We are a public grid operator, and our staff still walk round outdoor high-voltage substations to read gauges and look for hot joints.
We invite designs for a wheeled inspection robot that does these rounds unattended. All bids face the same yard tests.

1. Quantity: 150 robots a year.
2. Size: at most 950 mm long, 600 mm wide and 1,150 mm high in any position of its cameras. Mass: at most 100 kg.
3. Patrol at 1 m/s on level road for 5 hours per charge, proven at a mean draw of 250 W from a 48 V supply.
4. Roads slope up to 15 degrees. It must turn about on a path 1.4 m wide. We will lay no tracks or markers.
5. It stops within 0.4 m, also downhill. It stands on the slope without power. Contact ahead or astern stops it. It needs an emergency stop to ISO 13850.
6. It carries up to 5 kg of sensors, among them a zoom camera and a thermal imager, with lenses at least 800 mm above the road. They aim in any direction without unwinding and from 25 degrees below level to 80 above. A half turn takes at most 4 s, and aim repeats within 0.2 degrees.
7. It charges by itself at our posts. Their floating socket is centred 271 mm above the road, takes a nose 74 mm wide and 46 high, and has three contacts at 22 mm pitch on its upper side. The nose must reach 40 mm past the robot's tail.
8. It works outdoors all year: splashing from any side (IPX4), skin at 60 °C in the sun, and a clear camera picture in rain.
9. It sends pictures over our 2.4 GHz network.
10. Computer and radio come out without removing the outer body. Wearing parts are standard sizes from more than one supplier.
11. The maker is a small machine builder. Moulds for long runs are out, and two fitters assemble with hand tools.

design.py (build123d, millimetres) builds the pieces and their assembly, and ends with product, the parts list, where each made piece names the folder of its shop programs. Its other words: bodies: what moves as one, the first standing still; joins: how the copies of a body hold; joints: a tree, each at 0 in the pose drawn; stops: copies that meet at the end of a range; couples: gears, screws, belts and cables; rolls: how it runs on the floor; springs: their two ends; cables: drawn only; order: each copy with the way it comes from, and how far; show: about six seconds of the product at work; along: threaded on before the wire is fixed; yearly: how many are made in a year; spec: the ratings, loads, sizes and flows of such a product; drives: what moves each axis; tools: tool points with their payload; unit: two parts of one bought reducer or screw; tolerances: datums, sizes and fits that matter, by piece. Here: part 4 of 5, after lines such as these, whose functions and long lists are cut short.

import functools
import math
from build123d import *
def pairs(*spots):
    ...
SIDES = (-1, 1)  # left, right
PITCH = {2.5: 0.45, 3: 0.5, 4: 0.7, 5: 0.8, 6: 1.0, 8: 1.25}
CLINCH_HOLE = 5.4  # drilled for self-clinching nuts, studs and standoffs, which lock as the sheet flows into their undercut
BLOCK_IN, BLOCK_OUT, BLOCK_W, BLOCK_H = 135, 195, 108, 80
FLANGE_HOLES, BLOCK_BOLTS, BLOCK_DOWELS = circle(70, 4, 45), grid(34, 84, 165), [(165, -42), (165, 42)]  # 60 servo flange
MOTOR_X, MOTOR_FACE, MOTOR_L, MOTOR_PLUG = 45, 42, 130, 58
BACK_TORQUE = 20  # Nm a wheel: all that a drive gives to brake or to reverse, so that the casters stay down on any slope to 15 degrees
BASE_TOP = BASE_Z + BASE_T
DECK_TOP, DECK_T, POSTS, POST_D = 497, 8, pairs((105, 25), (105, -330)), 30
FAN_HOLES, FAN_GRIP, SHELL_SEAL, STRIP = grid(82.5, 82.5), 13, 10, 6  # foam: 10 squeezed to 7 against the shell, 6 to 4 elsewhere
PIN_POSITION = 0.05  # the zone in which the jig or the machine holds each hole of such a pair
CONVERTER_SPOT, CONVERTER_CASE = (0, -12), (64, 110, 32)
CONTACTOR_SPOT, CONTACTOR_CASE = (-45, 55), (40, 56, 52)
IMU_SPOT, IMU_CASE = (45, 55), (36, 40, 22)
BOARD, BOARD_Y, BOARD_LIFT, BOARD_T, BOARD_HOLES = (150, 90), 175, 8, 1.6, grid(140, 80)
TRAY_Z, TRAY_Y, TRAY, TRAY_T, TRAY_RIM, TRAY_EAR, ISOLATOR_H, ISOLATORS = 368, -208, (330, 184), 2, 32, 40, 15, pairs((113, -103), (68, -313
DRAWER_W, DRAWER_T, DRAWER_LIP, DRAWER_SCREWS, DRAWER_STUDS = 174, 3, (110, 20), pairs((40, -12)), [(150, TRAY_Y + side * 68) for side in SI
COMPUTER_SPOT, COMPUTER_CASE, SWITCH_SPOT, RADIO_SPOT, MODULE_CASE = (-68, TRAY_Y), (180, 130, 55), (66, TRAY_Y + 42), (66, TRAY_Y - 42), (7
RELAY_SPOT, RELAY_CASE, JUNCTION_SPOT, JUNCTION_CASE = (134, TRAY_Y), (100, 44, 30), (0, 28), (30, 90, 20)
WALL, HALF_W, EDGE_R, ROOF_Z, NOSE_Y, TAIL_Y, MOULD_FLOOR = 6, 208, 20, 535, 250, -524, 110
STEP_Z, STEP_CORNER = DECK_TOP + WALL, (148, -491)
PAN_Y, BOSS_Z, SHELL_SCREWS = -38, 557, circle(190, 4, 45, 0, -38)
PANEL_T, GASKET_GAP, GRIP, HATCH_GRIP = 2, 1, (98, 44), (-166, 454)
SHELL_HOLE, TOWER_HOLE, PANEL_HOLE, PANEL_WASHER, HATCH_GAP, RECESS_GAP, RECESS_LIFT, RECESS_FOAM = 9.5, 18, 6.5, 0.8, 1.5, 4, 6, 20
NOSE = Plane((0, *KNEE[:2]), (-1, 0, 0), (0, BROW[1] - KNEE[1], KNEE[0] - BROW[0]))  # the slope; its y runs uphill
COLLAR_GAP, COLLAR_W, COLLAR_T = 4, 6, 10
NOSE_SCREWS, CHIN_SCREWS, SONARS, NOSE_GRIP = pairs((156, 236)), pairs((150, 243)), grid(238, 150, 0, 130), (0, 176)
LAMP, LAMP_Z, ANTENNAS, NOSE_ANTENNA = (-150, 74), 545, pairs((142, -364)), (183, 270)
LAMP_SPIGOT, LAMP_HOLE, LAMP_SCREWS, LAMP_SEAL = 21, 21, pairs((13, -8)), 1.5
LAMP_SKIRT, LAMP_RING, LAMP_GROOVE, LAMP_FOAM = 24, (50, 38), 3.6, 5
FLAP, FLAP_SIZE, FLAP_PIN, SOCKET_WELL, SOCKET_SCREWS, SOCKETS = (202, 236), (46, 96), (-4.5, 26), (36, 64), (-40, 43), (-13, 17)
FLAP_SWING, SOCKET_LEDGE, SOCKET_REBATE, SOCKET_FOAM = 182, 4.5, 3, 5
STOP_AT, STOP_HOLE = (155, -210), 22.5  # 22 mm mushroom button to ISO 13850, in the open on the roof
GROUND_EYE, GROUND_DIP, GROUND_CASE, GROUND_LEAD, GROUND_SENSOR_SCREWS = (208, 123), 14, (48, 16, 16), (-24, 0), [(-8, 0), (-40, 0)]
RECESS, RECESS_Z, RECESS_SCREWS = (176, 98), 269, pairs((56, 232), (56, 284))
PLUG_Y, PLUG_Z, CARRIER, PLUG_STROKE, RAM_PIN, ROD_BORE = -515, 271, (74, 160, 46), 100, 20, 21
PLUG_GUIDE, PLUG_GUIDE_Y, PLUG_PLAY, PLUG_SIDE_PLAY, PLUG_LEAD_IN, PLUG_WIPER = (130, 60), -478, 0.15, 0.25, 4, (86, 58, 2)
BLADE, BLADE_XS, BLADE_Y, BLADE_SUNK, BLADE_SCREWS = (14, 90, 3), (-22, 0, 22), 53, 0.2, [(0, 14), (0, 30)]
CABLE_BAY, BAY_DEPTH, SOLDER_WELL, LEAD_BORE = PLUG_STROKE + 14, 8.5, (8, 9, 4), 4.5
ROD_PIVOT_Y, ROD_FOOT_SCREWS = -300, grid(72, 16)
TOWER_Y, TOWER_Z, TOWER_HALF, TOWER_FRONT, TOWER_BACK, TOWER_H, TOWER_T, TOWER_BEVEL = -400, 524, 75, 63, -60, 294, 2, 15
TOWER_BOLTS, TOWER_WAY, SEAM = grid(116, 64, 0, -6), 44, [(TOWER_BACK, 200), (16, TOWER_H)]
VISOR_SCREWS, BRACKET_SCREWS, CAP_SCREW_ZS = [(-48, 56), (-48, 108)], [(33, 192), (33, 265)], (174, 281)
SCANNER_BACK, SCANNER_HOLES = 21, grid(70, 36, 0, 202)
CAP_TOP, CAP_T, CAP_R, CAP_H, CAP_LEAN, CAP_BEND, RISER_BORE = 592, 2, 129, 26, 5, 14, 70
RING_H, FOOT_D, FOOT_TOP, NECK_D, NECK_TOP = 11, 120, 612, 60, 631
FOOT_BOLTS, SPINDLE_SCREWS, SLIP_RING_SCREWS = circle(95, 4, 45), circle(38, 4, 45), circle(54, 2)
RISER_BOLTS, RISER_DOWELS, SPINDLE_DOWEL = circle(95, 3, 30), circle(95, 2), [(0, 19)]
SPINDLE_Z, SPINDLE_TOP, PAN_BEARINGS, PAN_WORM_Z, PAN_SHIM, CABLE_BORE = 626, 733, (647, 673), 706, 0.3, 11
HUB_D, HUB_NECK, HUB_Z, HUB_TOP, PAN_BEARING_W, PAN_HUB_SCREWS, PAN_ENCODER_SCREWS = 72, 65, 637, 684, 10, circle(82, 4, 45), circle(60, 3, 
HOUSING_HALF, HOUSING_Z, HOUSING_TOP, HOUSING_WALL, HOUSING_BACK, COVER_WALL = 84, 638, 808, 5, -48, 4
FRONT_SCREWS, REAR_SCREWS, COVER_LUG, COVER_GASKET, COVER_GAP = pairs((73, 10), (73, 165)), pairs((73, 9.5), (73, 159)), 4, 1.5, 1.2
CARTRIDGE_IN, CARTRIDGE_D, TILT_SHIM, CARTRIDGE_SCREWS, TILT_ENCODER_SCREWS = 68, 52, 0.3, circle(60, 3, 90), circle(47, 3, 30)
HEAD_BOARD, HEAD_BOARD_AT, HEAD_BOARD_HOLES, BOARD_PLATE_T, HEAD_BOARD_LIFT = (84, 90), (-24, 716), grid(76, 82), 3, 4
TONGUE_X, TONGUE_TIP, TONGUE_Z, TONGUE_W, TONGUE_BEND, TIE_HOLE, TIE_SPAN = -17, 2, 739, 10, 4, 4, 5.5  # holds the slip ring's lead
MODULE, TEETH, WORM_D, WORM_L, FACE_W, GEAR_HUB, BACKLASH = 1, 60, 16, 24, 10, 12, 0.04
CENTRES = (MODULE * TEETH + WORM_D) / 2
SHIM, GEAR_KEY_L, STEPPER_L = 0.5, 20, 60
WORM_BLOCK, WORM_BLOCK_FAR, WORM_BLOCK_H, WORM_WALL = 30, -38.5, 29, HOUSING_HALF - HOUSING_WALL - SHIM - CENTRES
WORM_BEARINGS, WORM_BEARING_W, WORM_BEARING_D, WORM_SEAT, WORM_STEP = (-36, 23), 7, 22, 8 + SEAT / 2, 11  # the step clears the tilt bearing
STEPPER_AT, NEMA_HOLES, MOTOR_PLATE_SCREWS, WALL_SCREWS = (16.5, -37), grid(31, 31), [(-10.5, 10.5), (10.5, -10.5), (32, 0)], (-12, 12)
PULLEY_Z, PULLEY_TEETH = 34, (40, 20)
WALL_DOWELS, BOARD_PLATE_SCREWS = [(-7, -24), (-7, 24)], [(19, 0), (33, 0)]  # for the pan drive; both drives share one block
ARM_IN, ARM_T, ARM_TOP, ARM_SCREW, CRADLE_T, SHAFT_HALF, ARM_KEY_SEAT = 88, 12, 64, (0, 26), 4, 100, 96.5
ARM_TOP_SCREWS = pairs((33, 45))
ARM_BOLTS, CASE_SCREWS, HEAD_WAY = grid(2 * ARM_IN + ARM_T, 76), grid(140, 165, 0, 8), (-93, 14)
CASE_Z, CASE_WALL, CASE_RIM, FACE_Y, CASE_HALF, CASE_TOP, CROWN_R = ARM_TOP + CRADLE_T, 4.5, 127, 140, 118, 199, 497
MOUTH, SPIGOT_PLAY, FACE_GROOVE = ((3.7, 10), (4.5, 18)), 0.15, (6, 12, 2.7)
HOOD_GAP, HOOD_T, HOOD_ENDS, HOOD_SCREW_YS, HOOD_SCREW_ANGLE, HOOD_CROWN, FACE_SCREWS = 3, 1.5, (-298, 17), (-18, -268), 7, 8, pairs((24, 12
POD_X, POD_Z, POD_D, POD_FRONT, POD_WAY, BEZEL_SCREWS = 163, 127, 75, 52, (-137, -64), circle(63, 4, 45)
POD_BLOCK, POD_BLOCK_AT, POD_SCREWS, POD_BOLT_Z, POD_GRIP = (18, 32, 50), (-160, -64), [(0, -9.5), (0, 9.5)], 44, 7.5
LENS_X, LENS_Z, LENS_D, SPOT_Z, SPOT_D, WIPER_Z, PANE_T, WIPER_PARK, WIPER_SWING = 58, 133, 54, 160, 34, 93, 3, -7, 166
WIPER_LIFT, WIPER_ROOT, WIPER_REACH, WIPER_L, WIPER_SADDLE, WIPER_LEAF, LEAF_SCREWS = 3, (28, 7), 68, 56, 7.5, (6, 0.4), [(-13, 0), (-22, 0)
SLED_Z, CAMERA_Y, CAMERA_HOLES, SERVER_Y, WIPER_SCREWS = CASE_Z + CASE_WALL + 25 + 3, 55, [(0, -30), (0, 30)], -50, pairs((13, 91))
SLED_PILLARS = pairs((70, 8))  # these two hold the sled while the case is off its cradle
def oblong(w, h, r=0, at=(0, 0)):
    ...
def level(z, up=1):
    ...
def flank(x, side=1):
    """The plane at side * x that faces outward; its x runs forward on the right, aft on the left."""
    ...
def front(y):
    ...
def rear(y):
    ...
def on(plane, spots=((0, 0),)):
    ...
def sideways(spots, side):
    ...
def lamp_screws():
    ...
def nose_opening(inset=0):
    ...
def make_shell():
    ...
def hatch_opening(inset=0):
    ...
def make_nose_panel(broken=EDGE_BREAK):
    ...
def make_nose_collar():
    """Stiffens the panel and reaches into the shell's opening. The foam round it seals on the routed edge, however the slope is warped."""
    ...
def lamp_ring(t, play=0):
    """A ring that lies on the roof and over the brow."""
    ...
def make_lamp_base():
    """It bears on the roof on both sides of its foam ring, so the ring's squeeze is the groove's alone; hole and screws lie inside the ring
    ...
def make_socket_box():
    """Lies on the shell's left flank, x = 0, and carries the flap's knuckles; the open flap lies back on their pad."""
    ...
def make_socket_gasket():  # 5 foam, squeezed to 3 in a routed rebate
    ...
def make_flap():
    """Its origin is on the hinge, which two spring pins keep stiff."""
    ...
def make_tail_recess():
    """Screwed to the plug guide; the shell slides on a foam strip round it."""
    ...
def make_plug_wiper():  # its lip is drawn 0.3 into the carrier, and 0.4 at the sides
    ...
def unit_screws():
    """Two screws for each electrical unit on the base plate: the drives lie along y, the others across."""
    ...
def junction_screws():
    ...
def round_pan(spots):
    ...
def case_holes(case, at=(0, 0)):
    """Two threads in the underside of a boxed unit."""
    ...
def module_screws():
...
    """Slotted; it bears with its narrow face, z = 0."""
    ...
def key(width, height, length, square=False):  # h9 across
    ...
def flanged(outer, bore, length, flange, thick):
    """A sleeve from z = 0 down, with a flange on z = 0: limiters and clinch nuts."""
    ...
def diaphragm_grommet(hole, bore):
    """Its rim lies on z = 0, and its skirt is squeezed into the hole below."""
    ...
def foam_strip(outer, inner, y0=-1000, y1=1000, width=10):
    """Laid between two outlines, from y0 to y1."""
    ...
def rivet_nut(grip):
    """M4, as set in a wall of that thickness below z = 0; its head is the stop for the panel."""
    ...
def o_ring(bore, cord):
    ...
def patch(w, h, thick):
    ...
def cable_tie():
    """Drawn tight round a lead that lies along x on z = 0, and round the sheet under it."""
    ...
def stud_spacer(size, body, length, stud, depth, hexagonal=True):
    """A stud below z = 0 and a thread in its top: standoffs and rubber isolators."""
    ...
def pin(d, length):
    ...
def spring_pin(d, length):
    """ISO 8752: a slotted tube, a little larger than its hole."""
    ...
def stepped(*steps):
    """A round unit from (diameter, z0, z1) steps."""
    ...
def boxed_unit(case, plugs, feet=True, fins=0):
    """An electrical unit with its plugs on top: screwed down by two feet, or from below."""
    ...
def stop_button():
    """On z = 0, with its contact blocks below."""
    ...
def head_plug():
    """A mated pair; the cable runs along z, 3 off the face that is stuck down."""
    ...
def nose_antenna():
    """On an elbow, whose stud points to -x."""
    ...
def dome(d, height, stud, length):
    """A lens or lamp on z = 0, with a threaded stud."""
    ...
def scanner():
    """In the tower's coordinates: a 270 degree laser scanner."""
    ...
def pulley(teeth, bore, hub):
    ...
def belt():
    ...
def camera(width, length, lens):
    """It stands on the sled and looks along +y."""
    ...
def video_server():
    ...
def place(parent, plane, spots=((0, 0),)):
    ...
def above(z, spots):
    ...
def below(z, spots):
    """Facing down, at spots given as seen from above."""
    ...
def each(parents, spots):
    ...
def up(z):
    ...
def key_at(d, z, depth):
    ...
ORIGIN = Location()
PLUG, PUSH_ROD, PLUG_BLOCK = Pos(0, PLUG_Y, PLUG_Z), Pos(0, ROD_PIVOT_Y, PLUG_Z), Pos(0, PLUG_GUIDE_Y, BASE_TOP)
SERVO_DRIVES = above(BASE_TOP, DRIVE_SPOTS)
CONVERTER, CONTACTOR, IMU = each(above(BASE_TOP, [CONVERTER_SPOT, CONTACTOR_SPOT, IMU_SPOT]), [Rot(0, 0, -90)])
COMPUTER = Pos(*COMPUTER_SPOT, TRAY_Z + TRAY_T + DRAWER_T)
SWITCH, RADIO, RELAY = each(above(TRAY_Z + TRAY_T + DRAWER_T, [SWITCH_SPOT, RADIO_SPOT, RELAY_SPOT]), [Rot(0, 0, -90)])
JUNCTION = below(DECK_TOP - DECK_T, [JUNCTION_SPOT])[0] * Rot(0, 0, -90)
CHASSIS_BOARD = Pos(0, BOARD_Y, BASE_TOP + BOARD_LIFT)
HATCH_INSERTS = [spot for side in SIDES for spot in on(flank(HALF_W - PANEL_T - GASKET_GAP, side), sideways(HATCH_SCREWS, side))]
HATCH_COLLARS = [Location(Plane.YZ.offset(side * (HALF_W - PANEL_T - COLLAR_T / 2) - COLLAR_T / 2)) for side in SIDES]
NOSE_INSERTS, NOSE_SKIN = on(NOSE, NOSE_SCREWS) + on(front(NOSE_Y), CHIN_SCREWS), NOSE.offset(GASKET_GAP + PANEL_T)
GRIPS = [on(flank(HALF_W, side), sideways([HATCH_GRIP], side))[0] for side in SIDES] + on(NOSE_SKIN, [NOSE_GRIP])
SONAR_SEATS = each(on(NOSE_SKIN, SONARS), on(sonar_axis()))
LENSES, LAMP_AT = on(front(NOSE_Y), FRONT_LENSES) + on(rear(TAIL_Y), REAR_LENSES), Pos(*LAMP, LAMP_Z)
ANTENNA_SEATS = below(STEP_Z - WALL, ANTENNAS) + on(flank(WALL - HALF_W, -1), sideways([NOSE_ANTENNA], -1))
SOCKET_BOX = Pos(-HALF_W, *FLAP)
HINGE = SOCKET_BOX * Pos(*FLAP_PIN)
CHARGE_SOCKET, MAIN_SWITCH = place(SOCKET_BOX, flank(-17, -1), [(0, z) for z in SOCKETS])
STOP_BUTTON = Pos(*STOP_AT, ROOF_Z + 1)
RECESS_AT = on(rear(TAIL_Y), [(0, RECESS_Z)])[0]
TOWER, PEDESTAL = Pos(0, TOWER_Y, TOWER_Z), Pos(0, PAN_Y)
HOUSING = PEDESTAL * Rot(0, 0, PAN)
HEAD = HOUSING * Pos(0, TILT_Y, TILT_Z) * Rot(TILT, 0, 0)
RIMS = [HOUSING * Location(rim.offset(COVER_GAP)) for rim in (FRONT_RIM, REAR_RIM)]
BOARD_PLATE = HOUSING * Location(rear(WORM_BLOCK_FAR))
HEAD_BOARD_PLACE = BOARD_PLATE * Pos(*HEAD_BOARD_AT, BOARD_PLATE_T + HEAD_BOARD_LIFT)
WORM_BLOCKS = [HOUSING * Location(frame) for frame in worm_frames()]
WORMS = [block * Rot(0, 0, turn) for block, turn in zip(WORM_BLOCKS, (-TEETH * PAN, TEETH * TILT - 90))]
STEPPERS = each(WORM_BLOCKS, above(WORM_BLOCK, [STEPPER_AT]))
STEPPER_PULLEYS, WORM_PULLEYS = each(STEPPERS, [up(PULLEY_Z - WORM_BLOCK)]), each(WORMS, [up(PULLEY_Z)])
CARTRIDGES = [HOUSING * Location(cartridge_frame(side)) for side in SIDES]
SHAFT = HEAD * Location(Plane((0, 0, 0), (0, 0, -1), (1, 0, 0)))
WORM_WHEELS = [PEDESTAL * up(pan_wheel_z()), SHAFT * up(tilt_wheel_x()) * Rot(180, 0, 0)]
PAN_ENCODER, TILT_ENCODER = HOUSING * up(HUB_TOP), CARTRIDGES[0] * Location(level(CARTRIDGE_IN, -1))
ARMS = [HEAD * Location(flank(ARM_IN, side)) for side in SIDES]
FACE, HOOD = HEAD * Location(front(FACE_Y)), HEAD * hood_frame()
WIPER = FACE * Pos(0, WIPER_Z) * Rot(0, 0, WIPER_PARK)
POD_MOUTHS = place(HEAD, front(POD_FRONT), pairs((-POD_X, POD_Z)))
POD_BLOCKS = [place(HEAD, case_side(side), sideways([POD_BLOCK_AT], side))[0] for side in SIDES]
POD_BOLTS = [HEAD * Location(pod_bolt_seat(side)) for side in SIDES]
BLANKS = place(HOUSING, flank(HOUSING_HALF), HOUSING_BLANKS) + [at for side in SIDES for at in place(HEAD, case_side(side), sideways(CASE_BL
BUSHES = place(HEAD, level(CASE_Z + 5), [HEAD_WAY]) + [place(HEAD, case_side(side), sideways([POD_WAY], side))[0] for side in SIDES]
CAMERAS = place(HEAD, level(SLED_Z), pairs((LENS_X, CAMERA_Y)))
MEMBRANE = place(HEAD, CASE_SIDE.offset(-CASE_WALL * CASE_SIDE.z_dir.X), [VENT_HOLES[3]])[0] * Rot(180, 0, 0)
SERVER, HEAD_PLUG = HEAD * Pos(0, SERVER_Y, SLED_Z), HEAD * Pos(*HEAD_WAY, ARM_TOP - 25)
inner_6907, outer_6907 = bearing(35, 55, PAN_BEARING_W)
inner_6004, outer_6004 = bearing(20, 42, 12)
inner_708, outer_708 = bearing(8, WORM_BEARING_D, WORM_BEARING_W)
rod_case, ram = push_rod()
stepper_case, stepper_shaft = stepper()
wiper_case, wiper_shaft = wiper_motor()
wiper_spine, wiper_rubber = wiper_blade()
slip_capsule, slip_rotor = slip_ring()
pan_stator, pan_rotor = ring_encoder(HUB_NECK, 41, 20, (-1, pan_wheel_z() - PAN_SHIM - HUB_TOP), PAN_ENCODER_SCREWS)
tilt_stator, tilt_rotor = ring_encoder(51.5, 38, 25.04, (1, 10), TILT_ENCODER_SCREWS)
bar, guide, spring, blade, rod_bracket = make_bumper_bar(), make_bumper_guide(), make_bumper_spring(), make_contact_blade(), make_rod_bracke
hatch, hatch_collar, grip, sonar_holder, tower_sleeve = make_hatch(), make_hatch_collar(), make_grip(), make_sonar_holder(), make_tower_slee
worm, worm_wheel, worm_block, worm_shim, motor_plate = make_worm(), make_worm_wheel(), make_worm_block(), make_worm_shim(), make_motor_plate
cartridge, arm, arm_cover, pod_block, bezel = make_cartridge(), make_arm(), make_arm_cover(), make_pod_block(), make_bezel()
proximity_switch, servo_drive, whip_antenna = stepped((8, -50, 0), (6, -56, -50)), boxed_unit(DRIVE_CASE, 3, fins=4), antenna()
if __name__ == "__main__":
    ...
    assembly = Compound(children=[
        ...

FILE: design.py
        *[p * blade for p in each([PLUG], above(blade_seat(), [(x, BLADE_Y) for x in BLADE_XS]))],  # Contact blade
        *[p * screw("ISO10642 M3x8") for p in each([PLUG], above(blade_seat() + BLADE[2], blade_screws()))],  # Blade screw
        *[p * ring(LEAD_BORE + 0.5, 3, -7, 0) for p in place(PLUG, *lead_seats())],  # Wire seal
        PLUG * Pos(-33.5, RAM_PIN) * Rot(0, 90, 0) * pin(6.1, 70),  # Ram pin-1
        PUSH_ROD * rod_case,  # Push rod-1
        PUSH_ROD * ram,  # Push rod ram-1
        *[Pos(0, ROD_PIVOT_Y, BASE_TOP) * Rot(0, 0, turn) * rod_bracket for turn in (180, 0)],  # Rod bracket
        *[p * screw("ISO4762 M5x12") for p in above(BASE_TOP + 3, [(x, y + ROD_PIVOT_Y) for x, y in ROD_FOOT_SCREWS])],  # Rod bracket screw
        PUSH_ROD * Location(flank(23)) * screw("ISO4762 M6x55"),  # Rod bolt-1
        PUSH_ROD * Location(flank(23, -1)) * nut(6, 10, 7),  # Rod nut-1

        *[p * servo_drive for p in SERVO_DRIVES],  # Servo drive
        CONVERTER * boxed_unit(CONVERTER_CASE, 5, fins=4),  # Converter-1
        CONTACTOR * boxed_unit(CONTACTOR_CASE, 4),  # Contactor-1
        IMU * boxed_unit(IMU_CASE, 1),  # Inertial unit-1
        *[p * screw("ISO4762 M4x10") for p in above(BASE_TOP + 2, unit_screws())],  # Unit screw
        *[p * stud_spacer(3, 5.5, BOARD_LIFT, 6, 6.5) for p in each([CHASSIS_BOARD], above(-BOARD_LIFT, BOARD_HOLES))],  # Board standoff
        CHASSIS_BOARD * make_chassis_board(),  # Chassis board-1
        *[p * screw("ISO7380 M3x6") for p in each([CHASSIS_BOARD], above(BOARD_T, BOARD_HOLES))],  # Chassis board screw
        *[p * stud_spacer(5, 15, ISOLATOR_H, 8, 6.5, False) for p in below(DECK_TOP - DECK_T, ISOLATORS)],  # Isolator
        up(TRAY_Z) * make_tray(),  # Tray-1
        *[p * screw("ISO4762 M5x8") for p in below(DECK_TOP - DECK_T - ISOLATOR_H - TRAY_T, ISOLATORS)],  # Tray screw
        *[p * flanged(CLINCH_HOLE, 4, 0.9, 7.9, 2) for p in each(place(up(TRAY_Z), drawer_seat(-TRAY_T), DRAWER_SCREWS), [Rot(180, 0, 0)])],  # Drawer nut
        *[p * stepped((CLINCH_HOLE, -TRAY_T, 0), (5, 0, DRAWER_T + 0.2), (9, DRAWER_T + 0.2, DRAWER_T + 2)) for p in above(TRAY_Z + TRAY_T, DRAWER_STUDS)],  # Drawer stud
        up(TRAY_Z) * make_drawer(),  # Drawer-1
        *[p * screw("ISO4762 M4x10") for p in place(up(TRAY_Z), drawer_seat(DRAWER_T), DRAWER_SCREWS)],  # Drawer screw
        COMPUTER * boxed_unit(COMPUTER_CASE, 5, False, 15),  # Computer-1
        SWITCH * boxed_unit(MODULE_CASE, 5, False),  # Network switch-1
        RADIO * boxed_unit(MODULE_CASE, 4, False, 5),  # Radio-1
        RELAY * boxed_unit(RELAY_CASE, 3, False),  # Safety relay-1
        JUNCTION * boxed_unit(JUNCTION_CASE, 5),  # Junction box-1
        *[p * screw("ISO4762 M4x10") for p in below(DECK_TOP - DECK_T - 2, junction_screws())],  # Junction screw
        *[p * screw("ISO10642 M4x10") for p in below(TRAY_Z + TRAY_T, module_screws())],  # Module screw

        ORIGIN * make_shell(),  # Shell-1
        *[p * stud_spacer(6, 10, BOSS_Z - WALL - DECK_TOP, 8, 15) for p in above(DECK_TOP, SHELL_SCREWS)],  # Shell standoff
        *[p * flanged(8, 6.3, WALL, 16, 1.5) for p in above(BOSS_Z, SHELL_SCREWS)],  # Shell sleeve
        *[p * screw("ISO7380 M6x16") for p in above(BOSS_Z + 1.5, SHELL_SCREWS)],  # Shell screw
        *[p * rivet_nut(WALL - PANEL_T - GASKET_GAP) for p in HATCH_INSERTS],  # Hatch insert
        *[p * hatch_collar for p in HATCH_COLLARS],  # Hatch collar
        *[p * foam_strip(hatch_opening(COLLAR_GAP - STRIP), hatch_opening(COLLAR_GAP)) for p in HATCH_COLLARS],  # Hatch gasket
        *[Location(Plane.YZ.offset(side * (HALF_W - PANEL_T / 2) - PANEL_T / 2)) * hatch for side in SIDES],  # Hatch
        *[p * ring(9, 4.3, 0, PANEL_WASHER) for p in each(HATCH_INSERTS + NOSE_INSERTS, [up(GASKET_GAP + PANEL_T)])],  # Panel washer
        *[p * screw("ISO7380 M4x12") for p in each(HATCH_INSERTS, [up(GASKET_GAP + PANEL_T + PANEL_WASHER)])],  # Hatch screw
        *[p * rivet_nut(WALL) for p in NOSE_INSERTS],  # Nose insert
        Location(NOSE) * up(GASKET_GAP - COLLAR_T) * make_nose_collar(),  # Nose collar-1
        Location(NOSE) * up(GASKET_GAP - COLLAR_T) * foam_strip(nose_opening(COLLAR_GAP - STRIP), nose_opening(COLLAR_GAP)),  # Nose gasket-1
        ORIGIN * make_nose_panel(),  # Nose panel-1
        *[p * screw("ISO7380 M4x16") for p in each(NOSE_INSERTS, [up(GASKET_GAP + PANEL_T + PANEL_WASHER)])],  # Nose screw
        *[p * grip for p in GRIPS],  # Grip
        *[p * sonar_holder for p in on(NOSE_SKIN, SONARS)],  # Sonar holder
        *[p * stepped((19.9, -28, 10), (8, -34, -28)) for p in SONAR_SEATS],  # Sonar
        *[p * dome(42, 7, 5, 11.5) for p in LENSES],  # Red lens
        *[p * ring(10, 5.3, 0, 1) for p in each(LENSES, on(level(-WALL, -1)))],  # Lens washer
        *[p * nut(5, 8, 2.5) for p in each(LENSES, on(level(-WALL - 1, -1)))],  # Lens nut
        LAMP_AT * make_lamp_base(),  # Lamp base-1
        LAMP_AT * lamp_ring(LAMP_FOAM),  # Lamp base seal-1
        *[p * screw("TAPPING 2.9x13") for p in below(ROOF_Z - WALL, lamp_screws())],  # Lamp base screw
        LAMP_AT * ring(40, 12, -LAMP_SEAL, 0.5),  # Lamp seal-1
        LAMP_AT * dome(44, 23, 12, 30),  # Status lamp-1
        LAMP_AT * up(-LAMP_SPIGOT - 2) * ring(20, 13, 0, 2),  # Lamp washer-1
        LAMP_AT * up(-LAMP_SPIGOT - 2) * Rot(180, 0, 0) * nut(12, 17, 6),  # Lamp nut-1
        *[p * whip_antenna for p in above(STEP_Z, ANTENNAS)],  # Antenna
        Pos(HALF_W + 11, *NOSE_ANTENNA) * nose_antenna(),  # Nose antenna-1
        *[p * ring(20, 10.5, 0, 2) for p in ANTENNA_SEATS],  # Antenna washer
        *[p * nut(10, 16, 5) for p in each(ANTENNA_SEATS, [up(2)])],  # Antenna nut
        SOCKET_BOX * make_socket_box(),  # Socket box-1
        SOCKET_BOX * Location(Plane.YZ.offset((SOCKET_REBATE - SOCKET_FOAM) / 2)) * make_socket_gasket(),  # Socket gasket-1
        *[p * screw("TAPPING 3x8") for p in place(SOCKET_BOX, flank(2, -1), [(0, z) for z in SOCKET_SCREWS])],  # Socket box screw
        CHARGE_SOCKET * stepped((21, 0, 7), (16, -18, 0)),  # Charge socket-1
        MAIN_SWITCH * stepped((12, 3, 9), (20, 0, 3), (16, -24, 0)),  # Main switch-1
        *[p * nut(16, 19, 3) for p in each([CHARGE_SOCKET, MAIN_SWITCH], [up(-6)])],  # Panel nut
        STOP_BUTTON * stop_button(),  # Stop button-1
        STOP_BUTTON * ring(60, STOP_HOLE, -1, 0),  # Stop collar-1
        STOP_BUTTON * up(-1 - WALL - 6) * nut(22, 27, 6),  # Stop nut-1
        HINGE * make_flap(),  # Flap-1
        *[HINGE * up(z) * spring_pin(2.6, 24) for z in (-33, 9)],  # Flap pin
        RECESS_AT * make_tail_recess(),  # Tail recess-1
        RECESS_AT * up(RECESS_LIFT - RECESS_FOAM) * foam_strip(oblong(RECESS[0] + 2 * STRIP, RECESS[1] + 2 * STRIP, 8 + STRIP), oblong(*RECESS, 8), width=RECESS_FOAM),  # Recess seal-1
        on(rear(PLUG_GUIDE_Y - PLUG_GUIDE[1] / 2), [(0, PLUG_Z)])[0] * make_plug_wiper(),  # Plug wiper-1
        *[p * screw("ISO7380 M4x16") for p in on(rear(TAIL_Y + 10), RECESS_SCREWS)],  # Recess screw

        TOWER * up(STEP_Z - TOWER_Z) * make_tower_gasket(),  # Tower gasket-1
        TOWER * make_tower_foot(),  # Tower foot-1
        *[p * tower_sleeve for p in each([TOWER], above(DECK_TOP - TOWER_Z, TOWER_BOLTS))],  # Tower sleeve
        TOWER * make_tower_column(),  # Tower column-1
        TOWER * Location(front(TOWER_FRONT)) * make_tower_panel(),  # Tower panel-1
        TOWER * diaphragm_grommet(TOWER_WAY, 5),  # Tower grommet-1
        *[p * ring(18, 6.4, 0, 1.6) for p in each([TOWER], above(TOWER_T, TOWER_BOLTS))],  # Tower washer
        *[p * screw("ISO4762 M6x40") for p in each([TOWER], above(TOWER_T + 1.6, TOWER_BOLTS))],  # Tower bolt
        TOWER * make_scanner_bracket(),  # Scanner bracket-1
        *[p * flanged(6.4, 5, 0.9, 8.7, 2) for side in SIDES for p in place(TOWER, flank(TOWER_T + 2 - TOWER_HALF, -side), sideways(BRACKET_SCREWS, -side))],  # Bracket nut
        *[p * screw("ISO7380 M5x8") for side in SIDES for p in place(TOWER, flank(TOWER_HALF, side), sideways(BRACKET_SCREWS, side))],  # Bracket screw
        TOWER * scanner(),  # Scanner-1
        *[p * screw("ISO4762 M5x10") for p in place(TOWER, front(SCANNER_BACK + 2), SCANNER_HOLES)],  # Scanner screw
        TOWER * make_visor(),  # Visor-1
        *[p * screw("TAPPING 2.9x9.5") for side in SIDES for p in place(TOWER, flank(TOWER_HALF, side), sideways(VISOR_SCREWS, side))],  # Visor screw
        TOWER * up(TOWER_H) * make_tower_cap(),  # Tower cap-1
        *[p * screw("TAPPING 3.5x9.5") for side in SIDES for p in place(TOWER, bevel(side), [(0, z) for z in CAP_SCREW_ZS])],  # Tower cap screw

        PEDESTAL * up(BOSS_Z) * make_red_ring(),  # Red ring-1
        PEDESTAL * up(CAP_TOP) * Rot(180, 0, 0) * make_pedestal_cap(),  # Pedestal cap-1
        PEDESTAL * make_pan_foot(),  # Pan foot-1
        *[p * screw("ISO4017 M8x35") for p in above(FOOT_TOP, round_pan(FOOT_BOLTS))],  # Foot bolt
        PEDESTAL * make_spindle(),  # Spindle-1
        PEDESTAL * above(SPINDLE_Z - 8, SPINDLE_DOWEL)[0] * pin(4, 12),  # Spindle dowel-1
        *[p * screw("ISO4762 M5x25") for p in each([PEDESTAL], below(FOOT_TOP - 2, SPINDLE_SCREWS))],  # Spindle screw
        PEDESTAL * up(CAP_TOP) * slip_capsule,  # Slip ring-1
        HOUSING * up(CAP_TOP) * slip_rotor,  # Slip ring rotor-1
        *[p * screw("ISO4762 M3x10") for p in each([PEDESTAL], below(CAP_TOP - 3, SLIP_RING_SCREWS))],  # Slip ring screw
        *[PEDESTAL * up(z) * inner_6907 for z in PAN_BEARINGS],  # Pan bearing inner
        *[HOUSING * up(z) * outer_6907 for z in PAN_BEARINGS],  # Pan bearing outer
        PEDESTAL * up(PAN_BEARINGS[0] + PAN_BEARING_W) * make_pan_spacer(),  # Pan spacer-1
        HOUSING * make_pan_hub(),  # Pan hub-1
        HOUSING * up(HUB_Z + 4) * Rot(180, 0, 0) * lip_seal(50, 62, 7),  # Pan seal-1
        *[p * screw("ISO10642 M4x12") for p in each([HOUSING], below(HUB_Z - 4, PAN_HUB_SCREWS))],  # Pan hub screw
        PAN_ENCODER * pan_stator,  # Pan encoder-1
        PAN_ENCODER * pan_rotor,  # Pan encoder ring-1
        PEDESTAL * up(pan_wheel_z()) * ring(26, 20.1, -PAN_SHIM, 0),  # Pan shim-1
        TILT_ENCODER * tilt_stator,  # Tilt encoder-1
        TILT_ENCODER * tilt_rotor,  # Tilt encoder ring-1
        *[p * screw("ISO4762 M2.5x8") for p in place(PAN_ENCODER, level(4), PAN_ENCODER_SCREWS) + place(TILT_ENCODER, level(4), TILT_ENCODER_SCREWS)],  # Encoder screw
        *[p * key(6, 4, GEAR_KEY_L) for p in (PEDESTAL * key_at(20, pan_wheel_z() + GEAR_KEY_L / 2, 2.5), SHAFT * key_at(20, tilt_key_x(), 2.5))],  # Worm wheel key
        *[p * worm_wheel for p in WORM_WHEELS],  # Worm wheel
        WORM_WHEELS[1] * on(rear(-20), [(0, FACE_W + GEAR_HUB / 2)])[0] * screw("ISO4026 M4x10"),  # Worm wheel screw-1
        WORM_WHEELS[0] * up(FACE_W + GEAR_HUB) * locknut(20, 32, 26, 9),  # Spindle nut-1
        HOUSING * make_housing(),  # Housing-1

        *[p * screw("ISO7380 M3x4") for p in BLANKS],  # Blanking screw
        RIMS[0] * up(-(COVER_GASKET + COVER_GAP) / 2) * make_front_gasket(),  # Front gasket-1
        RIMS[1] * up(-(COVER_GASKET + COVER_GAP) / 2) * make_rear_gasket(),  # Rear gasket-1
        RIMS[0] * make_front_cover(),  # Front cover-1
        RIMS[1] * make_rear_cover(),  # Rear cover-1
        *[p * screw("ISO4762 M4x12") for rim, spots in zip(RIMS, (FRONT_SCREWS, REAR_SCREWS)) for p in place(rim, level(COVER_LUG), spots)],  # Cover screw
        BOARD_PLATE * make_board_plate(),  # Board plate-1
        *[p * screw("ISO7380 M4x10") for p in place(BOARD_PLATE, level(BOARD_PLATE_T), board_plate_screws())],  # Board plate screw
        HOUSING * Pos(TONGUE_X, TONGUE_TIP - TIE_SPAN / 2, TONGUE_Z) * cable_tie(),  # Cable tie-1
        *[p * ring(CLINCH_HOLE, 3, 0, BOARD_PLATE_T + HEAD_BOARD_LIFT) for p in place(BOARD_PLATE, Plane.XY, head_board_screws())],  # Head board standoff
        HEAD_BOARD_PLACE * make_head_board(),  # Head board-1
        *[p * screw("ISO7380 M3x6") for p in place(HEAD_BOARD_PLACE, level(BOARD_T), HEAD_BOARD_HOLES)],  # Head board screw

        *[p * worm_block for p in WORM_BLOCKS],  # Worm block
        *[p * worm_shim for p in each(WORM_BLOCKS, on(flank(WORM_WALL)))],  # Worm shim
        *[p * screw("ISO7380 M5x16") for p in each(WORM_BLOCKS, on(flank(HOUSING_HALF - CENTRES), [(0, z) for z in WALL_SCREWS]))],  # Worm block screw
        *[p * pin(4, 12) for p in place(WORM_BLOCKS[0], flank(HOUSING_HALF - CENTRES - 12), WALL_DOWELS)],  # Worm block dowel
        *[p * worm for p in WORMS],  # Worm
        *[p * inner_708 for p in each(WORMS, [up(z) for z in WORM_BEARINGS])],  # Worm bearing inner
        *[p * outer_708 for p in each(WORM_BLOCKS, [up(z) for z in WORM_BEARINGS])],  # Worm bearing outer
        *[p * ring(12, 8.1, WORM_BEARINGS[1] - SHIM, WORM_BEARINGS[1]) for p in WORMS],  # Worm bearing shim
        *[p * motor_plate for p in each(WORM_BLOCKS, [up(WORM_BLOCK)])],  # Motor plate
        *[p * screw("ISO7380 M4x10") for p in each(WORM_BLOCKS, above(WORM_BLOCK + 3, MOTOR_PLATE_SCREWS))],  # Motor plate screw
        *[p * stepper_case for p in STEPPERS],  # Stepper
        *[p * stepper_shaft for p in STEPPERS],  # Stepper rotor
        *[p * screw("ISO7380 M3x6") for p in each(STEPPERS, above(3, NEMA_HOLES))],  # Stepper screw
        *[p * pulley(PULLEY_TEETH[0], 8, 20) for p in WORM_PULLEYS],  # Worm pulley
        *[p * pulley(PULLEY_TEETH[1], 5, 16) for p in STEPPER_PULLEYS],  # Motor pulley
        *[p * screw("ISO4026 M4x6") for p in each(WORM_PULLEYS, on(flank(9.5), [(0, 3.6)])) + each(STEPPER_PULLEYS, on(flank(8), [(0, 3.6)]))],  # Pulley screw
        *[p * belt() for p in each(WORM_BLOCKS, [up(PULLEY_Z) * Rot(0, 0, math.degrees(math.atan2(*STEPPER_AT[::-1])))])],  # Belt

        SHAFT * make_tilt_shaft(),  # Tilt shaft-1
        SHAFT * ring(CABLE_BORE + 1.3, 4, -ARM_IN, 8 - ARM_IN),  # Shaft grommet-1
        SHAFT * up(tilt_wheel_x()) * make_tilt_spacer(),  # Tilt spacer-1
        SHAFT * ring(26, 20.1, CARTRIDGE_IN - TILT_SHIM, CARTRIDGE_IN),  # Tilt shim-1
        *[p * cartridge for p in CARTRIDGES],  # Cartridge
        *[p * screw("ISO10642 M3x8") for p in each(CARTRIDGES, above(HOUSING_HALF + 3, CARTRIDGE_SCREWS))],  # Cartridge screw
        *[p * inner_6004 for p in each(CARTRIDGES, [up(CARTRIDGE_IN)])],  # Tilt bearing inner
        *[p * outer_6004 for p in each(CARTRIDGES, [up(CARTRIDGE_IN)])],  # Tilt bearing outer
        *[p * lip_seal(20, 32, 5) for p in each(CARTRIDGES, [up(CARTRIDGE_IN + 12.5)])],  # Tilt seal
        *[SHAFT * key_at(20, side * (ARM_KEY_SEAT - 2), 2.5) * key(6, 4, 10, square=True) for side in SIDES],  # Arm key
        *[p * arm for p in ARMS],  # Arm
        *[p * screw("ISO4026 M4x10") for p in each(ARMS, on(rear(-21.5), [(0, 4.5)]))],  # Arm set screw
        *[p * arm_cover for p in each(ARMS, [up(ARM_T)])],  # Arm cover
        *[p * screw("ISO4762 M4x14") for p in each(ARMS, above(ARM_T + 8, [ARM_SCREW]))],  # Arm cover screw
        *[p * screw("ISO4762 M3x16") for p in each(ARMS, above(ARM_T + 10, ARM_TOP_SCREWS))],  # Arm cover top screw
        HEAD * up(ARM_TOP) * make_cradle(),  # Cradle-1
        *[p * screw("ISO10642 M4x12") for p in place(HEAD, level(CASE_Z), ARM_BOLTS)],  # Cradle screw

        HEAD * make_camera_case(),  # Camera case-1
        *[p * screw("ISO10642 M4x16") for p in each([HEAD], below(ARM_TOP, CASE_SCREWS))],  # Case screw
        HEAD_PLUG * head_plug(),  # Head plug-1
        *[p * ring(8.8, 4, -5, 0) for p in BUSHES],  # Cable bush
        MEMBRANE * patch(40, 9, 0.3),  # Vent membrane-1
        HEAD * make_sled(),  # Sled-1
        *[p * nut(4, 7, 25) for p in place(HEAD, level(CASE_Z + CASE_WALL), CASE_SCREWS + SLED_PILLARS)],  # Sled pillar
        *[p * screw("ISO10642 M4x10") for p in place(HEAD, level(SLED_Z), CASE_SCREWS + SLED_PILLARS)],  # Sled screw
        *[p * screw("ISO10642 M4x12") for p in each([HEAD], below(CASE_Z, SLED_PILLARS))],  # Pillar screw
        CAMERAS[0] * camera(48, 80, 44),  # Thermal imager-1
        CAMERAS[1] * camera(56, 100, 46),  # Zoom camera-1
        SERVER * video_server(),  # Video server-1
        *[p * screw("ISO4762 M4x10") for p in each([HEAD], below(SLED_Z - 3, sled_screws()))],  # Camera screw
        HEAD * Location(front(CASE_RIM - FACE_GROOVE[1] - FACE_GROOVE[2] / 2)) * make_face_gasket(),  # Face gasket-1
        FACE * make_face(),  # Face-1
        *[p * screw("ISO7380 M4x10") for p in each([HEAD], below(CASE_Z, FACE_SCREWS))],  # Face screw
        FACE * make_mask_tape(),  # Mask tape-1
        FACE * make_window_mask(),  # Window mask-1
        FACE * Pos(LENS_X, LENS_Z) * stepped((LENS_D, -PANE_T, 0)),  # Germanium window-1
        FACE * Pos(-LENS_X, LENS_Z) * stepped((LENS_D, -PANE_T, 0)),  # Camera window-1
        FACE * Pos(0, SPOT_Z) * stepped((SPOT_D, -PANE_T, 0)),  # Lamp window-1
        FACE * Pos(0, SPOT_Z) * stepped((SPOT_D - 4.1, -8, -4), (SPOT_D, -26, -8)),  # Spot lamp-1
        FACE * wiper_case,  # Wiper motor-1
        *[p * screw("ISO4762 M3x18") for p in place(FACE, level(-22, -1), WIPER_SCREWS)],  # Wiper motor screw
        FACE * Pos(0, WIPER_Z, -7.05) * o_ring(5, 1.5),  # Wiper seal-1
        WIPER * wiper_shaft,  # Wiper shaft-1
        WIPER * up(WIPER_LIFT) * make_wiper_arm(),  # Wiper arm-1
        WIPER * up(WIPER_LIFT + WIPER_ROOT[1] / 2) * Location(flank(6)) * screw("ISO4026 M3x4"),  # Wiper set screw-1
        WIPER * make_wiper_leaf(),  # Wiper leaf-1
        WIPER * Pos(-WIPER_REACH, 0) * wiper_spine,  # Wiper blade-1
        WIPER * Pos(-WIPER_REACH, 0) * wiper_rubber,  # Wiper rubber-1
        *[p * screw("ISO4762 M2.5x5") for p in each([WIPER * up(WIPER_LEAF[1])], above(WIPER_LIFT + WIPER_ROOT[1], LEAF_SCREWS) + above(WIPER_SADDLE, [(-WIPER_REACH, 0)]))],  # Wiper leaf screw
        HOOD * make_hood(),  # Hood-1
        *[HOOD * p * ring(8, 4.3, 0, HOOD_GAP) for p in hood_seats(-HOOD_GAP)],  # Hood spacer
        *[HOOD * p * screw("ISO7380 M4x14") for p in hood_seats(HOOD_T)[:2]],  # Hood front screw
        *[HOOD * p * screw("ISO7380 M4x10") for p in hood_seats(HOOD_T)[2:]],  # Hood rear screw
        HEAD * make_left_pod(),  # Left pod-1
        HEAD * make_right_pod(),  # Right pod-1
        *[p * pod_block for p in POD_BLOCKS],  # Pod block
        *[p * ring(8.1, 5.3, -POD_GRIP, 0) for p in POD_BOLTS],  # Pod insert
        *[p * screw("ISO4762 M5x12") for p in each(POD_BLOCKS, above(POD_GRIP, POD_SCREWS))],  # Pod screw
        *[p * screw("ISO4762 M5x20") for p in POD_BOLTS],  # Pod bolt
        POD_MOUTHS[0] * stepped((52, -30, 0), (30, -36, -30)),  # Microphone-1
        POD_MOUTHS[1] * stepped((52, -30, 0), (30, -36, -30)),  # Flood lamp-1
        *[p * ring(4, 3, -4, 0) for p in each(POD_MOUTHS, above(0, BEZEL_SCREWS))],  # Bezel insert
        *[p * bezel for p in POD_MOUTHS],  # Bezel
        *[p * screw("ISO10642 M3x10") for p in each(POD_MOUTHS, above(6, BEZEL_SCREWS))],  # Bezel screw
    ])


# ---------------------------------------------------------------- the product


def spot(frame, *point):
    return Vector(tuple((frame * Pos(*point)).position))


def way(frame, *direction):
    return [round(v, 6) for v in spot(frame, *direction) - spot(frame, 0, 0, 0)]


def copies(name, count, block=0):
    """count copies of a piece; with block, the next so many, as on the right side."""
    return [f"{name}-{block * count + k + 1}" for k in range(count)]


def first(*names, block=0):
    return [f"{name}-{block + 1}" for name in names]


def made(material, finish, *names):
    return {name: {"folder": name.lower().replace(" ", "_"), "material": material, "finish": finish} for name in names}


def standard(name, *names):
    return {piece: {"bought": name} | ({"finish": "stainless steel"} if name.startswith(("ISO", "TAPPING")) else {}) for piece in names}


def unit(name, finish, grams, *threads, material="aluminium"):
    return {"bought": name, "finish": finish, "material": material, "grams": grams} | ({"threads": sum(threads, [])} if threads else {})


def thread(size, depth, plane=Plane.XY, spots=((0, 0),), male=False, pitch=None):
    """Threads that run into the plane."""
    return [{"male": male, "d": size, "pitch": pitch or PITCH[size], "from": list(spot(p, 0, 0, 0)), "to": list(spot(p, 0, 0, -depth))} for p in on(plane, spots)]


def pin_holes(*points):
    return {"features": [{"at": list(point), "position": PIN_POSITION} for point in points]}


def under_case(case):
    return thread(4, 9, level(0, -1), [(-x, y) for x, y in case_holes(case)])


AL, SHEET, WHITE, SILVER, DARK = "aluminium 6061-T6", "aluminium 5052-H32", "#f1f1ec paint", "aluminium", "#1c1c1e plastic"
REDUCER, SERVO = "right-angle planetary reducer, 60 frame, 40:1, 45 Nm, keyed hollow output", "servo motor 48 V 200 W 3000 rpm, 60 flange, 2500-line encoder, 0.5 Nm spring-applied holding brake with hand release"
CASTER, STEPPER = "swivel caster 150 x 38, plate 100 x 85, sealed races, 150 kg", "stepper motor NEMA 17 x 60, 24 V 2.1 A, 0.65 Nm"
ACTUATOR, WIPER_MOTOR = "linear actuator 24 V 20 W, 150 N, stroke 100, with end switches", "wiper gear motor 24 V 3 W, 0.3 Nm, oscillating over a settable arc to 180 degrees, self-parking"
WIPER_BLADE = "wiper blade 56 mm: EPDM lip on a stainless spine, with a rocking saddle"
SLIP_RING = "capsule slip ring 22 mm, 18 ways, 24 V 5 A, CAN and Ethernet"
WORM_BEARING = "angular contact ball bearing 708 A, 8 x 22 x 7, 30 degrees, C0 1.5 kN"
# Each encoder is drawn with the hub that adapts it to its shaft
PAN_RING, TILT_RING = "absolute ring encoder 65 x 20, 17 bit, 5 V", "absolute ring encoder 51 x 25, 17 bit, 5 V"

PIECES = {
    **made("HDPE", "#f1f1ec plastic", "Shell"),
    **made(AL, SILVER, "Base plate", "Deck", "Post", "Riser", "Axle block", "Axle cap", "Axle spacer", "Hub cap", "Bumper bar", "Front hoop", "Rear hoop", "Plug guide",
           "Tower sleeve", "Pan hub", "Pan spacer", "Worm block", "Motor plate", "Tilt spacer", "Pod block", "Wiper arm", "Nose collar", "Hatch collar"),
    **made(AL, "black paint", "Skid"),
    **made(AL, WHITE, "Pan foot", "Cartridge", "Arm", "Cradle", "Face", "Bezel"),
    **made(SHEET, SILVER, "Battery pan", "Battery strap", "Tray", "Drawer", "Rod bracket", "Scanner bracket", "Sonar bracket", "Board plate", "Sled"),
    **made(SHEET, "black paint", "Motor guard", "Wheel well"),
    **made(SHEET, WHITE, "Hatch", "Nose panel", "Tower column", "Tower panel", "Hood"),
    **made("aluminium 3003-H14", WHITE, "Pedestal cap"),
    **made("aluminium A356", "#aeb1b5 paint", "Wheel"),
    **made("aluminium A356", WHITE, "Housing", "Front cover", "Rear cover", "Camera case"),
    **made("alloy steel 42CrMo4", "zinc steel", "Axle"),
    **made("stainless steel 303", "stainless steel", "End washer", "Spindle", "Tilt shaft"),
    **made("alloy steel 42CrMo4", "steel", "Worm"),
    **made("copper", "silver", "Contact blade"),
    **made("stainless steel 304", "stainless steel", "Bumper spring"),
    **made("stainless spring steel 301", "stainless steel", "Wiper leaf"),
    **made("acetal (POM)", DARK, "Bumper guide", "Plug guide cap"),
    **made("acrylic", DARK, "Window mask"),
    **made("acetal (POM)", "#8d9094 plastic", "Plug carrier"),
    **made("ASA", "#f1f1ec plastic", "Grip", "Sonar holder", "Filter holder", "Lamp base", "Socket box", "Flap", "Tail recess", "Tower foot", "Visor", "Tower cap",
           "Arm cover", "Left pod", "Right pod"),
    **made("silicone", "#c8202a plastic", "Red ring"),
    **made("silicone", "#d8d8d4 plastic", "Front gasket", "Rear gasket"),
    **made("rubber EPDM", "black rubber", "Plug wiper"),
    **made("brass C260", "brass", "Worm shim"),
    **made("foam", "#3a3a3c plastic", "Socket gasket", "Tower gasket", "Well seal", "Battery pad", "Mask tape"),
    **made("FR4", "green", "Chassis board", "Head board"),
    **standard("ISO10642 M3x8", "Cartridge screw", "Blade screw"),
    **standard("ISO10642 M3x10", "Bezel screw"),
    **standard("ISO10642 M4x10", "Sled screw", "Module screw"),
    **standard("ISO10642 M4x12", "Hub cap screw", "Pan hub screw", "Cradle screw", "Pillar screw"),
    **standard("ISO10642 M4x16", "Case screw"),
    **standard("ISO10642 M8x25", "Deck screw"),
    **standard("ISO4017 M8x16", "Caster bolt"),
    **standard("ISO4017 M8x35", "Foot bolt"),
    **standard("ISO4026 M3x4", "Wiper set screw"),
    **standard("ISO4026 M4x6", "Pulley screw"),
    **standard("ISO4026 M4x10", "Arm set screw", "Worm wheel screw"),
    **standard("ISO4762 M2.5x5", "Wiper leaf screw"),
    **standard("ISO4762 M2.5x8", "Encoder screw"),
    **standard("ISO4762 M3x10", "Slip ring screw"),
    **standard("ISO4762 M3x18", "Wiper motor screw"),
    **standard("ISO4762 M4x10", "Unit screw", "Drawer screw", "Camera screw", "Junction screw"),
    **standard("ISO4762 M4x12", "Cover screw"),
    **standard("ISO4762 M4x14", "Arm cover screw"),
    **standard("ISO4762 M3x16", "Arm cover top screw"),
    **standard("ISO4762 M4x16", "Plug cap screw"),
    **standard("ISO4762 M4x20", "Ground sensor screw"),
    **standard("ISO4762 M4x25", "Fan screw"),
    **standard("ISO4762 M5x8", "Tray screw"),
    **standard("ISO4762 M5x10", "Scanner screw"),
    **standard("ISO4762 M5x12", "Rod bracket screw", "Pod screw"),
    **standard("ISO4762 M5x16", "Motor screw"),
    **standard("ISO4762 M5x20", "Pod bolt"),
    **standard("ISO4762 M5x25", "Spindle screw"),
    **standard("ISO4762 M5x80", "Reducer screw"),
    **standard("ISO4762 M6x10", "Strap screw", "Skid screw"),
    **standard("ISO4762 M6x12", "Pan screw"),
    **standard("ISO4762 M6x25", "Plug guide screw"),
    **standard("ISO4762 M6x30", "Guide screw"),
    **standard("ISO4762 M6x35", "Hoop screw"),
    **standard("ISO4762 M6x40", "Tower bolt"),
    **standard("ISO4762 M6x55", "Rod bolt"),
    **standard("ISO4762 M8x20", "Wheel bolt"),
    **standard("ISO4762 M8x25", "Post bolt", "Riser bolt", "Block bolt"),
    **standard("ISO7380 M3x4", "Blanking screw"),
    **standard("ISO7380 M3x6", "Chassis board screw", "Head board screw", "Stepper screw"),
    **standard("ISO7380 M4x10", "Motor plate screw", "Board plate screw", "Hood rear screw", "Face screw"),
    **standard("ISO7380 M4x12", "Hatch screw", "Well screw"),
    **standard("ISO7380 M4x14", "Hood front screw"),
    **standard("ISO7380 M4x16", "Nose screw", "Recess screw"),
    **standard("ISO7380 M5x8", "Bracket screw"),
    **standard("ISO7380 M5x16", "Worm block screw"),
    **standard("ISO7380 M6x16", "Shell screw"),
    **standard("TAPPING 2.9x13", "Lamp base screw"),
    **standard("TAPPING 2.9x9.5", "Visor screw"),
    **standard("TAPPING 3x8", "Socket box screw"),  # it ends within the shell's wall, short of the foam seal behind it
    **standard("TAPPING 3.5x9.5", "Tower cap screw"),
    **standard("BEARING 6205", "Axle bearing inner", "Axle bearing outer"),
    **standard("BEARING 6004", "Tilt bearing inner", "Tilt bearing outer"),
    **standard("ISO2338 4x12", "Spindle dowel", "Worm block dowel"),
    **standard("ISO2338 6x20", "Block dowel", "Riser dowel"),
    **standard("ISO7040 M6", "Rod nut"),
    **standard("ISO4035 M8x1", "Switch nut"),
    **standard("ISO4035 M10", "Antenna nut"),
    **standard("ORING 5x1.5", "Wiper seal"),
    **standard("ISO4035 M5", "Lens nut"),
    **standard("ISO7089 M5", "Lens washer"),
    **standard("ISO7089 M6", "Guide washer"),
    **standard("NYLON M4", "Panel washer"),
    **standard("ISO7089 M10", "Antenna washer"),
    **standard("CLINCH M4", "Drawer nut"),
    **standard("CLINCH M5", "Bracket nut"),
    **standard("CLINCH M6", "Guide nut"),
    **standard("INSERT M3x4", "Bezel insert"),
    "Pan bearing inner": unit("ball bearing 6907-2RS, 35 x 55 x 10", "steel", 28, material="steel"),
    "Pan bearing outer": unit("ball bearing 6907-2RS, 35 x 55 x 10", "steel", 47, material="steel"),
    "Worm bearing inner": unit(WORM_BEARING, "steel", 4, material="steel"),
    "Worm bearing outer": unit(WORM_BEARING, "steel", 8, material="steel"),
    "Worm bearing shim": unit("shim ring 8 x 12 x 0.5", "steel", 0.2, material="steel"),
    **{name: unit("shim ring 20 x 26 x 0.3, picked from a set in steps of 0.05", "steel", 0.5, material="steel") for name in ("Pan shim", "Tilt shim")},
    "Worm wheel": unit("throated worm wheel, module 1, 60 teeth, right hand, CuSn12, bore 20 H7 with keyway", "bronze", 290,
                       thread(4, 10, rear(-20), [(0, FACE_W + GEAR_HUB / 2)]), material="phosphor bronze"),
    "Face gasket": unit("O-ring 200 x 2, silicone", "#d8d8d4 plastic", 2.5, material="silicone"),
    **{name: unit("self-adhesive closed-cell foam strip 10 x 10, cut to length", "#3a3a3c plastic", grams, material="foam") for name, grams in (("Nose seal", 7), ("Tail seal", 14))},
    **{name: unit("self-adhesive closed-cell foam strip 10 x 6, cut to length", "#3a3a3c plastic", grams, material="foam")
       for name, grams in (("Battery seal", 8), ("Nose gasket", 8), ("Hatch gasket", 8))},
    "Recess seal": unit("self-adhesive closed-cell foam strip 20 x 6, cut to length", "#3a3a3c plastic", 10, material="foam"),
    "Filter mat": unit("water-repellent filter mat 86 x 72 x 7 in a soft rim, with a pull tab", "#3a3a3c plastic", 6, material="foam"),
    "Floor drain": unit("duckbill drain valve for a 12 hole", "black rubber", 1, material="rubber EPDM"),
    "Wire seal": unit("single-wire seal for a 4.5 bore and a 3 core", "black rubber", 0.1, material="silicone"),
    "Lamp base seal": unit("self-adhesive closed-cell foam ring 38 x 50 x 5", "black rubber", 0.5, material="foam"),
    "Lamp seal": unit("flat sealing washer 12 x 40 x 2, EPDM", "black rubber", 2.5, material="rubber EPDM"),
    "Tail sonar nut": unit("panel nut M18 x 1", "nickel", 8, thread(18, 4, level(4), pitch=1), material="brass"),
    "Drawer stud": unit("self-clinching shoulder stud 5 x 3.2, head 9", "stainless steel", 1.8, material="stainless steel"),
    "Head board standoff": unit("self-clinching standoff M3 x 7, through thread", "zinc steel", 0.9, thread(3, 7, level(BOARD_PLATE_T + HEAD_BOARD_LIFT)), material="steel"),
    "Motor grommet": unit("diaphragm grommet for a 24 hole and a 9 cable", "black rubber", 6, material="rubber EPDM"),
    "Sensor grommet": unit("diaphragm grommet for a 24 hole and a 3 cable", "black rubber", 6, material="rubber EPDM"),
    "Pod insert": unit("knurled compression limiter 8 x 5.3 x 7.5", "brass", 1.8, material="brass"),
    "Stop nut": unit("panel nut M22 x 1.5", DARK, 2, thread(22, 6, level(6), pitch=1.5), material="PA6"),
    "Stop collar": unit("yellow collar 60 for a 22 mm emergency stop", "#f2c200 plastic", 3, material="PC"),
    "Axle nut": unit("locknut KMK 5, M25 x 1.5, with locking screw", "steel", 36, thread(25, 9, level(9), pitch=1.5), material="steel"),
    "Spindle nut": unit("locknut KMK 4, M20 x 1, with locking screw", "steel", 30, thread(20, 9, level(9), pitch=1), material="steel"),
    "Lamp nut": unit("panel nut M12 x 1", "nickel", 6, thread(12, 6, level(6), pitch=1), material="brass"),
    "Panel nut": unit("panel nut M16 x 1", "nickel", 3, thread(16, 3, level(3), pitch=1), material="brass"),
    "Axle seal": unit("lip seal 32 x 47 x 7 NBR", "black rubber", 12, material="rubber NBR"),
    "Pan seal": unit("lip seal 50 x 62 x 7 NBR", "black rubber", 14, material="rubber NBR"),
    "Tilt seal": unit("lip seal 20 x 32 x 5 NBR", "black rubber", 5, material="rubber NBR"),
    "Reducer key": unit("parallel key DIN 6885 A 5 x 5 x 25", "steel", 5, material="steel"),
    "Wheel key": unit("parallel key DIN 6885 A 6 x 6 x 25", "steel", 7, material="steel"),
    "Worm wheel key": unit("parallel key DIN 6885-3 A 6 x 4 x 20", "steel", 4, material="steel"),
    "Arm key": unit("parallel key DIN 6885-3 B 6 x 4 x 10", "steel", 2, material="steel"),
    "Bumper rod": unit("shoulder screw ISO 7379 10 x 120, stainless", "stainless steel", 88, thread(8, 13, male=True), material="stainless steel"),
    "Board standoff": unit("hexagon standoff M3 x 8, male-female", "nickel", 2, thread(3, 6, male=True), thread(3, 6.5, level(BOARD_LIFT)), material="brass"),
    "Shell standoff": unit("hexagon standoff M6 x 54, male-female", "zinc steel", 35, thread(6, 8, male=True), thread(6, 15, level(BOSS_Z - WALL - DECK_TOP)), material="steel"),
    "Sled pillar": unit("hexagon standoff M4 x 25, female-female", "nickel", 6, thread(4, 25, level(25)), material="brass"),
    "Isolator": unit("vibration mount 15 x 15, M5 male-female", "black rubber", 9, thread(5, 8, male=True), thread(5, 6.5, level(ISOLATOR_H)), material="steel"),
    "Hatch insert": unit("blind rivet nut M4, flat head, grip 3", "stainless steel", 1.5, thread(4, 5.1, level(-4.4)), material="stainless steel") | {"set": True},
    "Nose insert": unit("blind rivet nut M4, flat head, grip 6", "stainless steel", 2, thread(4, 5.1, level(-7.4)), material="stainless steel") | {"set": True},
    "Flap pin": unit("slotted spring pin ISO 8752 2.5 x 24, stainless", "stainless steel", 0.6, material="stainless spring steel 301"),
    "Shell sleeve": unit("flanged compression limiter 8 x 6.3 x 6", "brass", 3, material="brass"),
    "Lamp washer": unit("washer ISO 7092 M12, 13 x 20 x 2", "stainless steel", 3, material="stainless steel"),
    **{name: unit("diamond locating pin 6 x 20, shank r6, head 8 long with lands 1 wide, hardened", "stainless steel", 4, material="stainless steel") for name in ("Block diamond pin", "Riser diamond pin")},
    "Ram pin": unit("grooved pin ISO 8740 6 x 70", "zinc steel", 15, material="steel"),
    "Tower washer": unit("bonded sealing washer M6, 6.4 x 18 x 1.6, stainless with an EPDM face", "stainless steel", 3, material="stainless steel"),
    "Tower grommet": unit("diaphragm grommet for a 44 hole and a 5 cable", "black rubber", 14, material="rubber EPDM"),
    "Shaft grommet": unit("split sealing grommet 11 x 4 x 8", "black rubber", 1, material="rubber EPDM"),
    "Vent membrane": unit("self-adhesive membrane vent 40 x 9, on a polyester carrier", "white plastic", 0.1, material="PET"),
    "Cable clip": unit("self-adhesive cable clip 9 mm", DARK, 2, material="nylon"),
    "Cable tie": unit("cable tie 2.5 x 100", DARK, 0.2, material="nylon"),
    "Head plug": unit("sealed in-line plug and socket, 8 ways, keyed, crimped contacts, on an adhesive clip", DARK, 4, material="PBT"),
    "Cable bush": unit("split sealing grommet 8 x 4 x 5", "black rubber", 0.3, material="rubber EPDM"),
    "Hood spacer": unit("spacer 8 x 4.3 x 3, nylon", "white plastic", 0.2, material="nylon"),
    "Reducer": unit(REDUCER, SILVER, 1800, thread(5, 14, level(BLOCK_IN), FLANGE_HOLES), thread(5, 11, Plane((MOTOR_FACE, 0, MOTOR_X), (0, 1, 0), (1, 0, 0)), FLANGE_HOLES)),
    "Reducer output": unit(REDUCER, "steel", 170, material="steel"),
    "Reducer input": unit(REDUCER, "steel", 80, material="steel"),
    "Drive motor": unit(SERVO, "black paint", 1400),
    "Drive motor rotor": unit(SERVO, "steel", 110, material="steel"),
    "Tyre": unit("solid polyurethane tyre 300 x 58, treaded", "black rubber", 2100, material="rubber"),
    "Caster plate": unit(CASTER, "black paint", 560, material="steel"),
    "Caster fork": unit(CASTER, "black paint", 820, material="steel"),
    "Caster wheel": unit(CASTER, "#9a9da1 plastic", 260, material="PA6"),
    "Caster tyre": unit(CASTER, "black rubber", 360, material="rubber"),
    "Battery": unit("LiFePO4 battery 48 V 30 Ah with protection, thermistors, isolator, remote on-off, outlets fused 30 A and 10 A, and two separately blocked charge ports",
                    "#8d9196 plastic", 16500, material="ABS V0"),
    "Servo drive": unit(f"servo drive 48 V 15 A peak, CANopen, brake output, quick-stop input, and a limit input and a torque limit for each direction; "
                        f"backward {BACK_TORQUE} Nm at the wheel", "black paint", 330),
    "Converter": unit("isolated DC-DC converter 48 V to 24 V 240 W, four fused outlets", SILVER, 420),
    "Contactor": unit("DC contactor 48 V 50 A, coil 24 V 3 W", DARK, 190, material="PA6"),
    "Safety relay": unit("safety relay 24 V, two channels, three instant contacts and one delayed 0.6 s, 6 A", "#e0b400 plastic", 210, under_case(RELAY_CASE), material="PA6"),
    "Junction box": unit("junction box with five keyed sockets", DARK, 70, material="PA6"),
    "Inertial unit": unit("inertial measurement unit 5 V, CAN", "#c8641e paint", 55),
    "Computer": unit("fanless computer 24 V 35 W, Ethernet, two CAN ports, 10 W audio output", "#5a5d62 paint", 1600, under_case(COMPUTER_CASE)),
    "Network switch": unit("Ethernet switch 24 V 4 W, passive PoE", "#2f3f5c paint", 240, under_case(MODULE_CASE)),
    "Radio": unit("wireless bridge 24 V 8 W, 2.4 GHz, with a 433 MHz remote-control receiver", SILVER, 280, under_case(MODULE_CASE)),
    "Speaker": unit("weatherproof speaker 92 mm, 8 ohm 10 W", DARK, 260, material="ABS"),
    "Fan": unit("fan 92 x 25, 24 V 3 W, IP55, with wire guard", DARK, 125, material="PBT"),
    "Proximity switch": unit("inductive proximity switch M8 x 1, 24 V, 4 mm on all metals, PNP normally closed", "nickel", 18, thread(8, 50, male=True, pitch=1), material="brass"),
    "Ground sensor": unit("sealed time-of-flight line sensor, 60 degree fan, 2 m, 24 V 1.5 W, CAN", DARK, 35, thread(4, 11, level(0, -1), [(-x, y) for x, y in GROUND_SENSOR_SCREWS]), material="PBT"),
    "Push rod": unit(ACTUATOR, SILVER, 640),
    "Push rod ram": unit(ACTUATOR, "stainless steel", 120, material="stainless steel"),
    "Sonar": unit("ultrasonic sensor 20 mm, 24 V 0.5 W", "#d9d9d4 plastic", 22, material="PBT"),
    "Tail sonar": unit("ultrasonic sensor M18 x 1, wide flat lobe, 1 m, 24 V 0.5 W, CAN, IP67", DARK, 25, thread(18, 24, male=True, pitch=1), material="PBT"),
    "Red lens": unit("reflector 42 mm, red, stud M5", "#b3261e plastic", 9, thread(5, 11.5, male=True), material="PC"),
    "Status lamp": unit("LED dome lamp 44 mm, 24 V 1 W, green and yellow, stud M12", "#35c9a0 plastic", 40, thread(12, 30, male=True, pitch=1), material="PC"),
    "Antenna": unit("whip antenna 2.4 GHz, bulkhead stud M10", DARK, 45, thread(10, 16, male=True, pitch=1.5), material="steel"),
    "Nose antenna": unit("elbow whip antenna 433 MHz, bulkhead stud M10", DARK, 30, thread(10, 15, flank(-11), male=True, pitch=1.5), material="steel"),
    "Charge socket": unit("charging socket M16, 3 pole, 60 V 10 A", "nickel", 16, thread(16, 18, male=True, pitch=1), material="brass"),
    "Main switch": unit("key switch 16 mm, 60 V 1 A, IP65", "nickel", 24, thread(16, 14, male=True, pitch=1), material="brass"),
    "Stop button": unit("emergency stop switch 22 mm, 40 mushroom head, twist to reset, two normally closed contacts, IP66", "#d0201a plastic", 60,
                        thread(22, 16, male=True, pitch=1.5), material="PA6"),
    "Scanner": unit("outdoor laser scanner, 270 degrees, 24 V 10 W", "#141416 plastic", 1100, thread(5, 10, front(SCANNER_BACK), SCANNER_HOLES)),
    "Slip ring": unit(SLIP_RING, DARK, 50, material="PA6"),
    "Slip ring rotor": unit(SLIP_RING, DARK, 10, material="PA6"),
    "Pan encoder": unit(PAN_RING, DARK, 45),
    "Pan encoder ring": unit(PAN_RING, "steel", 120, material="steel"),
    "Tilt encoder": unit(TILT_RING, DARK, 25),
    "Tilt encoder ring": unit(TILT_RING, "steel", 35, material="steel"),
    "Stepper": unit(STEPPER, "black paint", 490, thread(3, 4.5, spots=NEMA_HOLES), material="steel"),
    "Stepper rotor": unit(STEPPER, "steel", 8, material="steel"),
    "Worm pulley": unit("timing pulley GT2, 40 teeth, bore 8", SILVER, 16, thread(4, 6, flank(10), [(0, 3.6)])),
    "Motor pulley": unit("timing pulley GT2, 20 teeth, bore 5", SILVER, 6, thread(4, 5.5, flank(8), [(0, 3.6)])),
    "Belt": unit("timing belt GT2 142 x 6", "black rubber", 2, material="rubber"),
    "Thermal imager": unit("thermal imager 640 x 512, 12 V 3 W", "#5a5d62 paint", 420, thread(4, 9, level(0, -1), CAMERA_HOLES)),
    "Zoom camera": unit("block camera 1080p, 30x zoom, 12 V 5 W", "black paint", 340, thread(4, 9, level(0, -1), CAMERA_HOLES)),
    "Video server": unit("video server 24 V 6 W, with 12 V outputs, audio input and three relays", SILVER, 190, thread(4, 9, level(0, -1), pairs((30, 0)))),
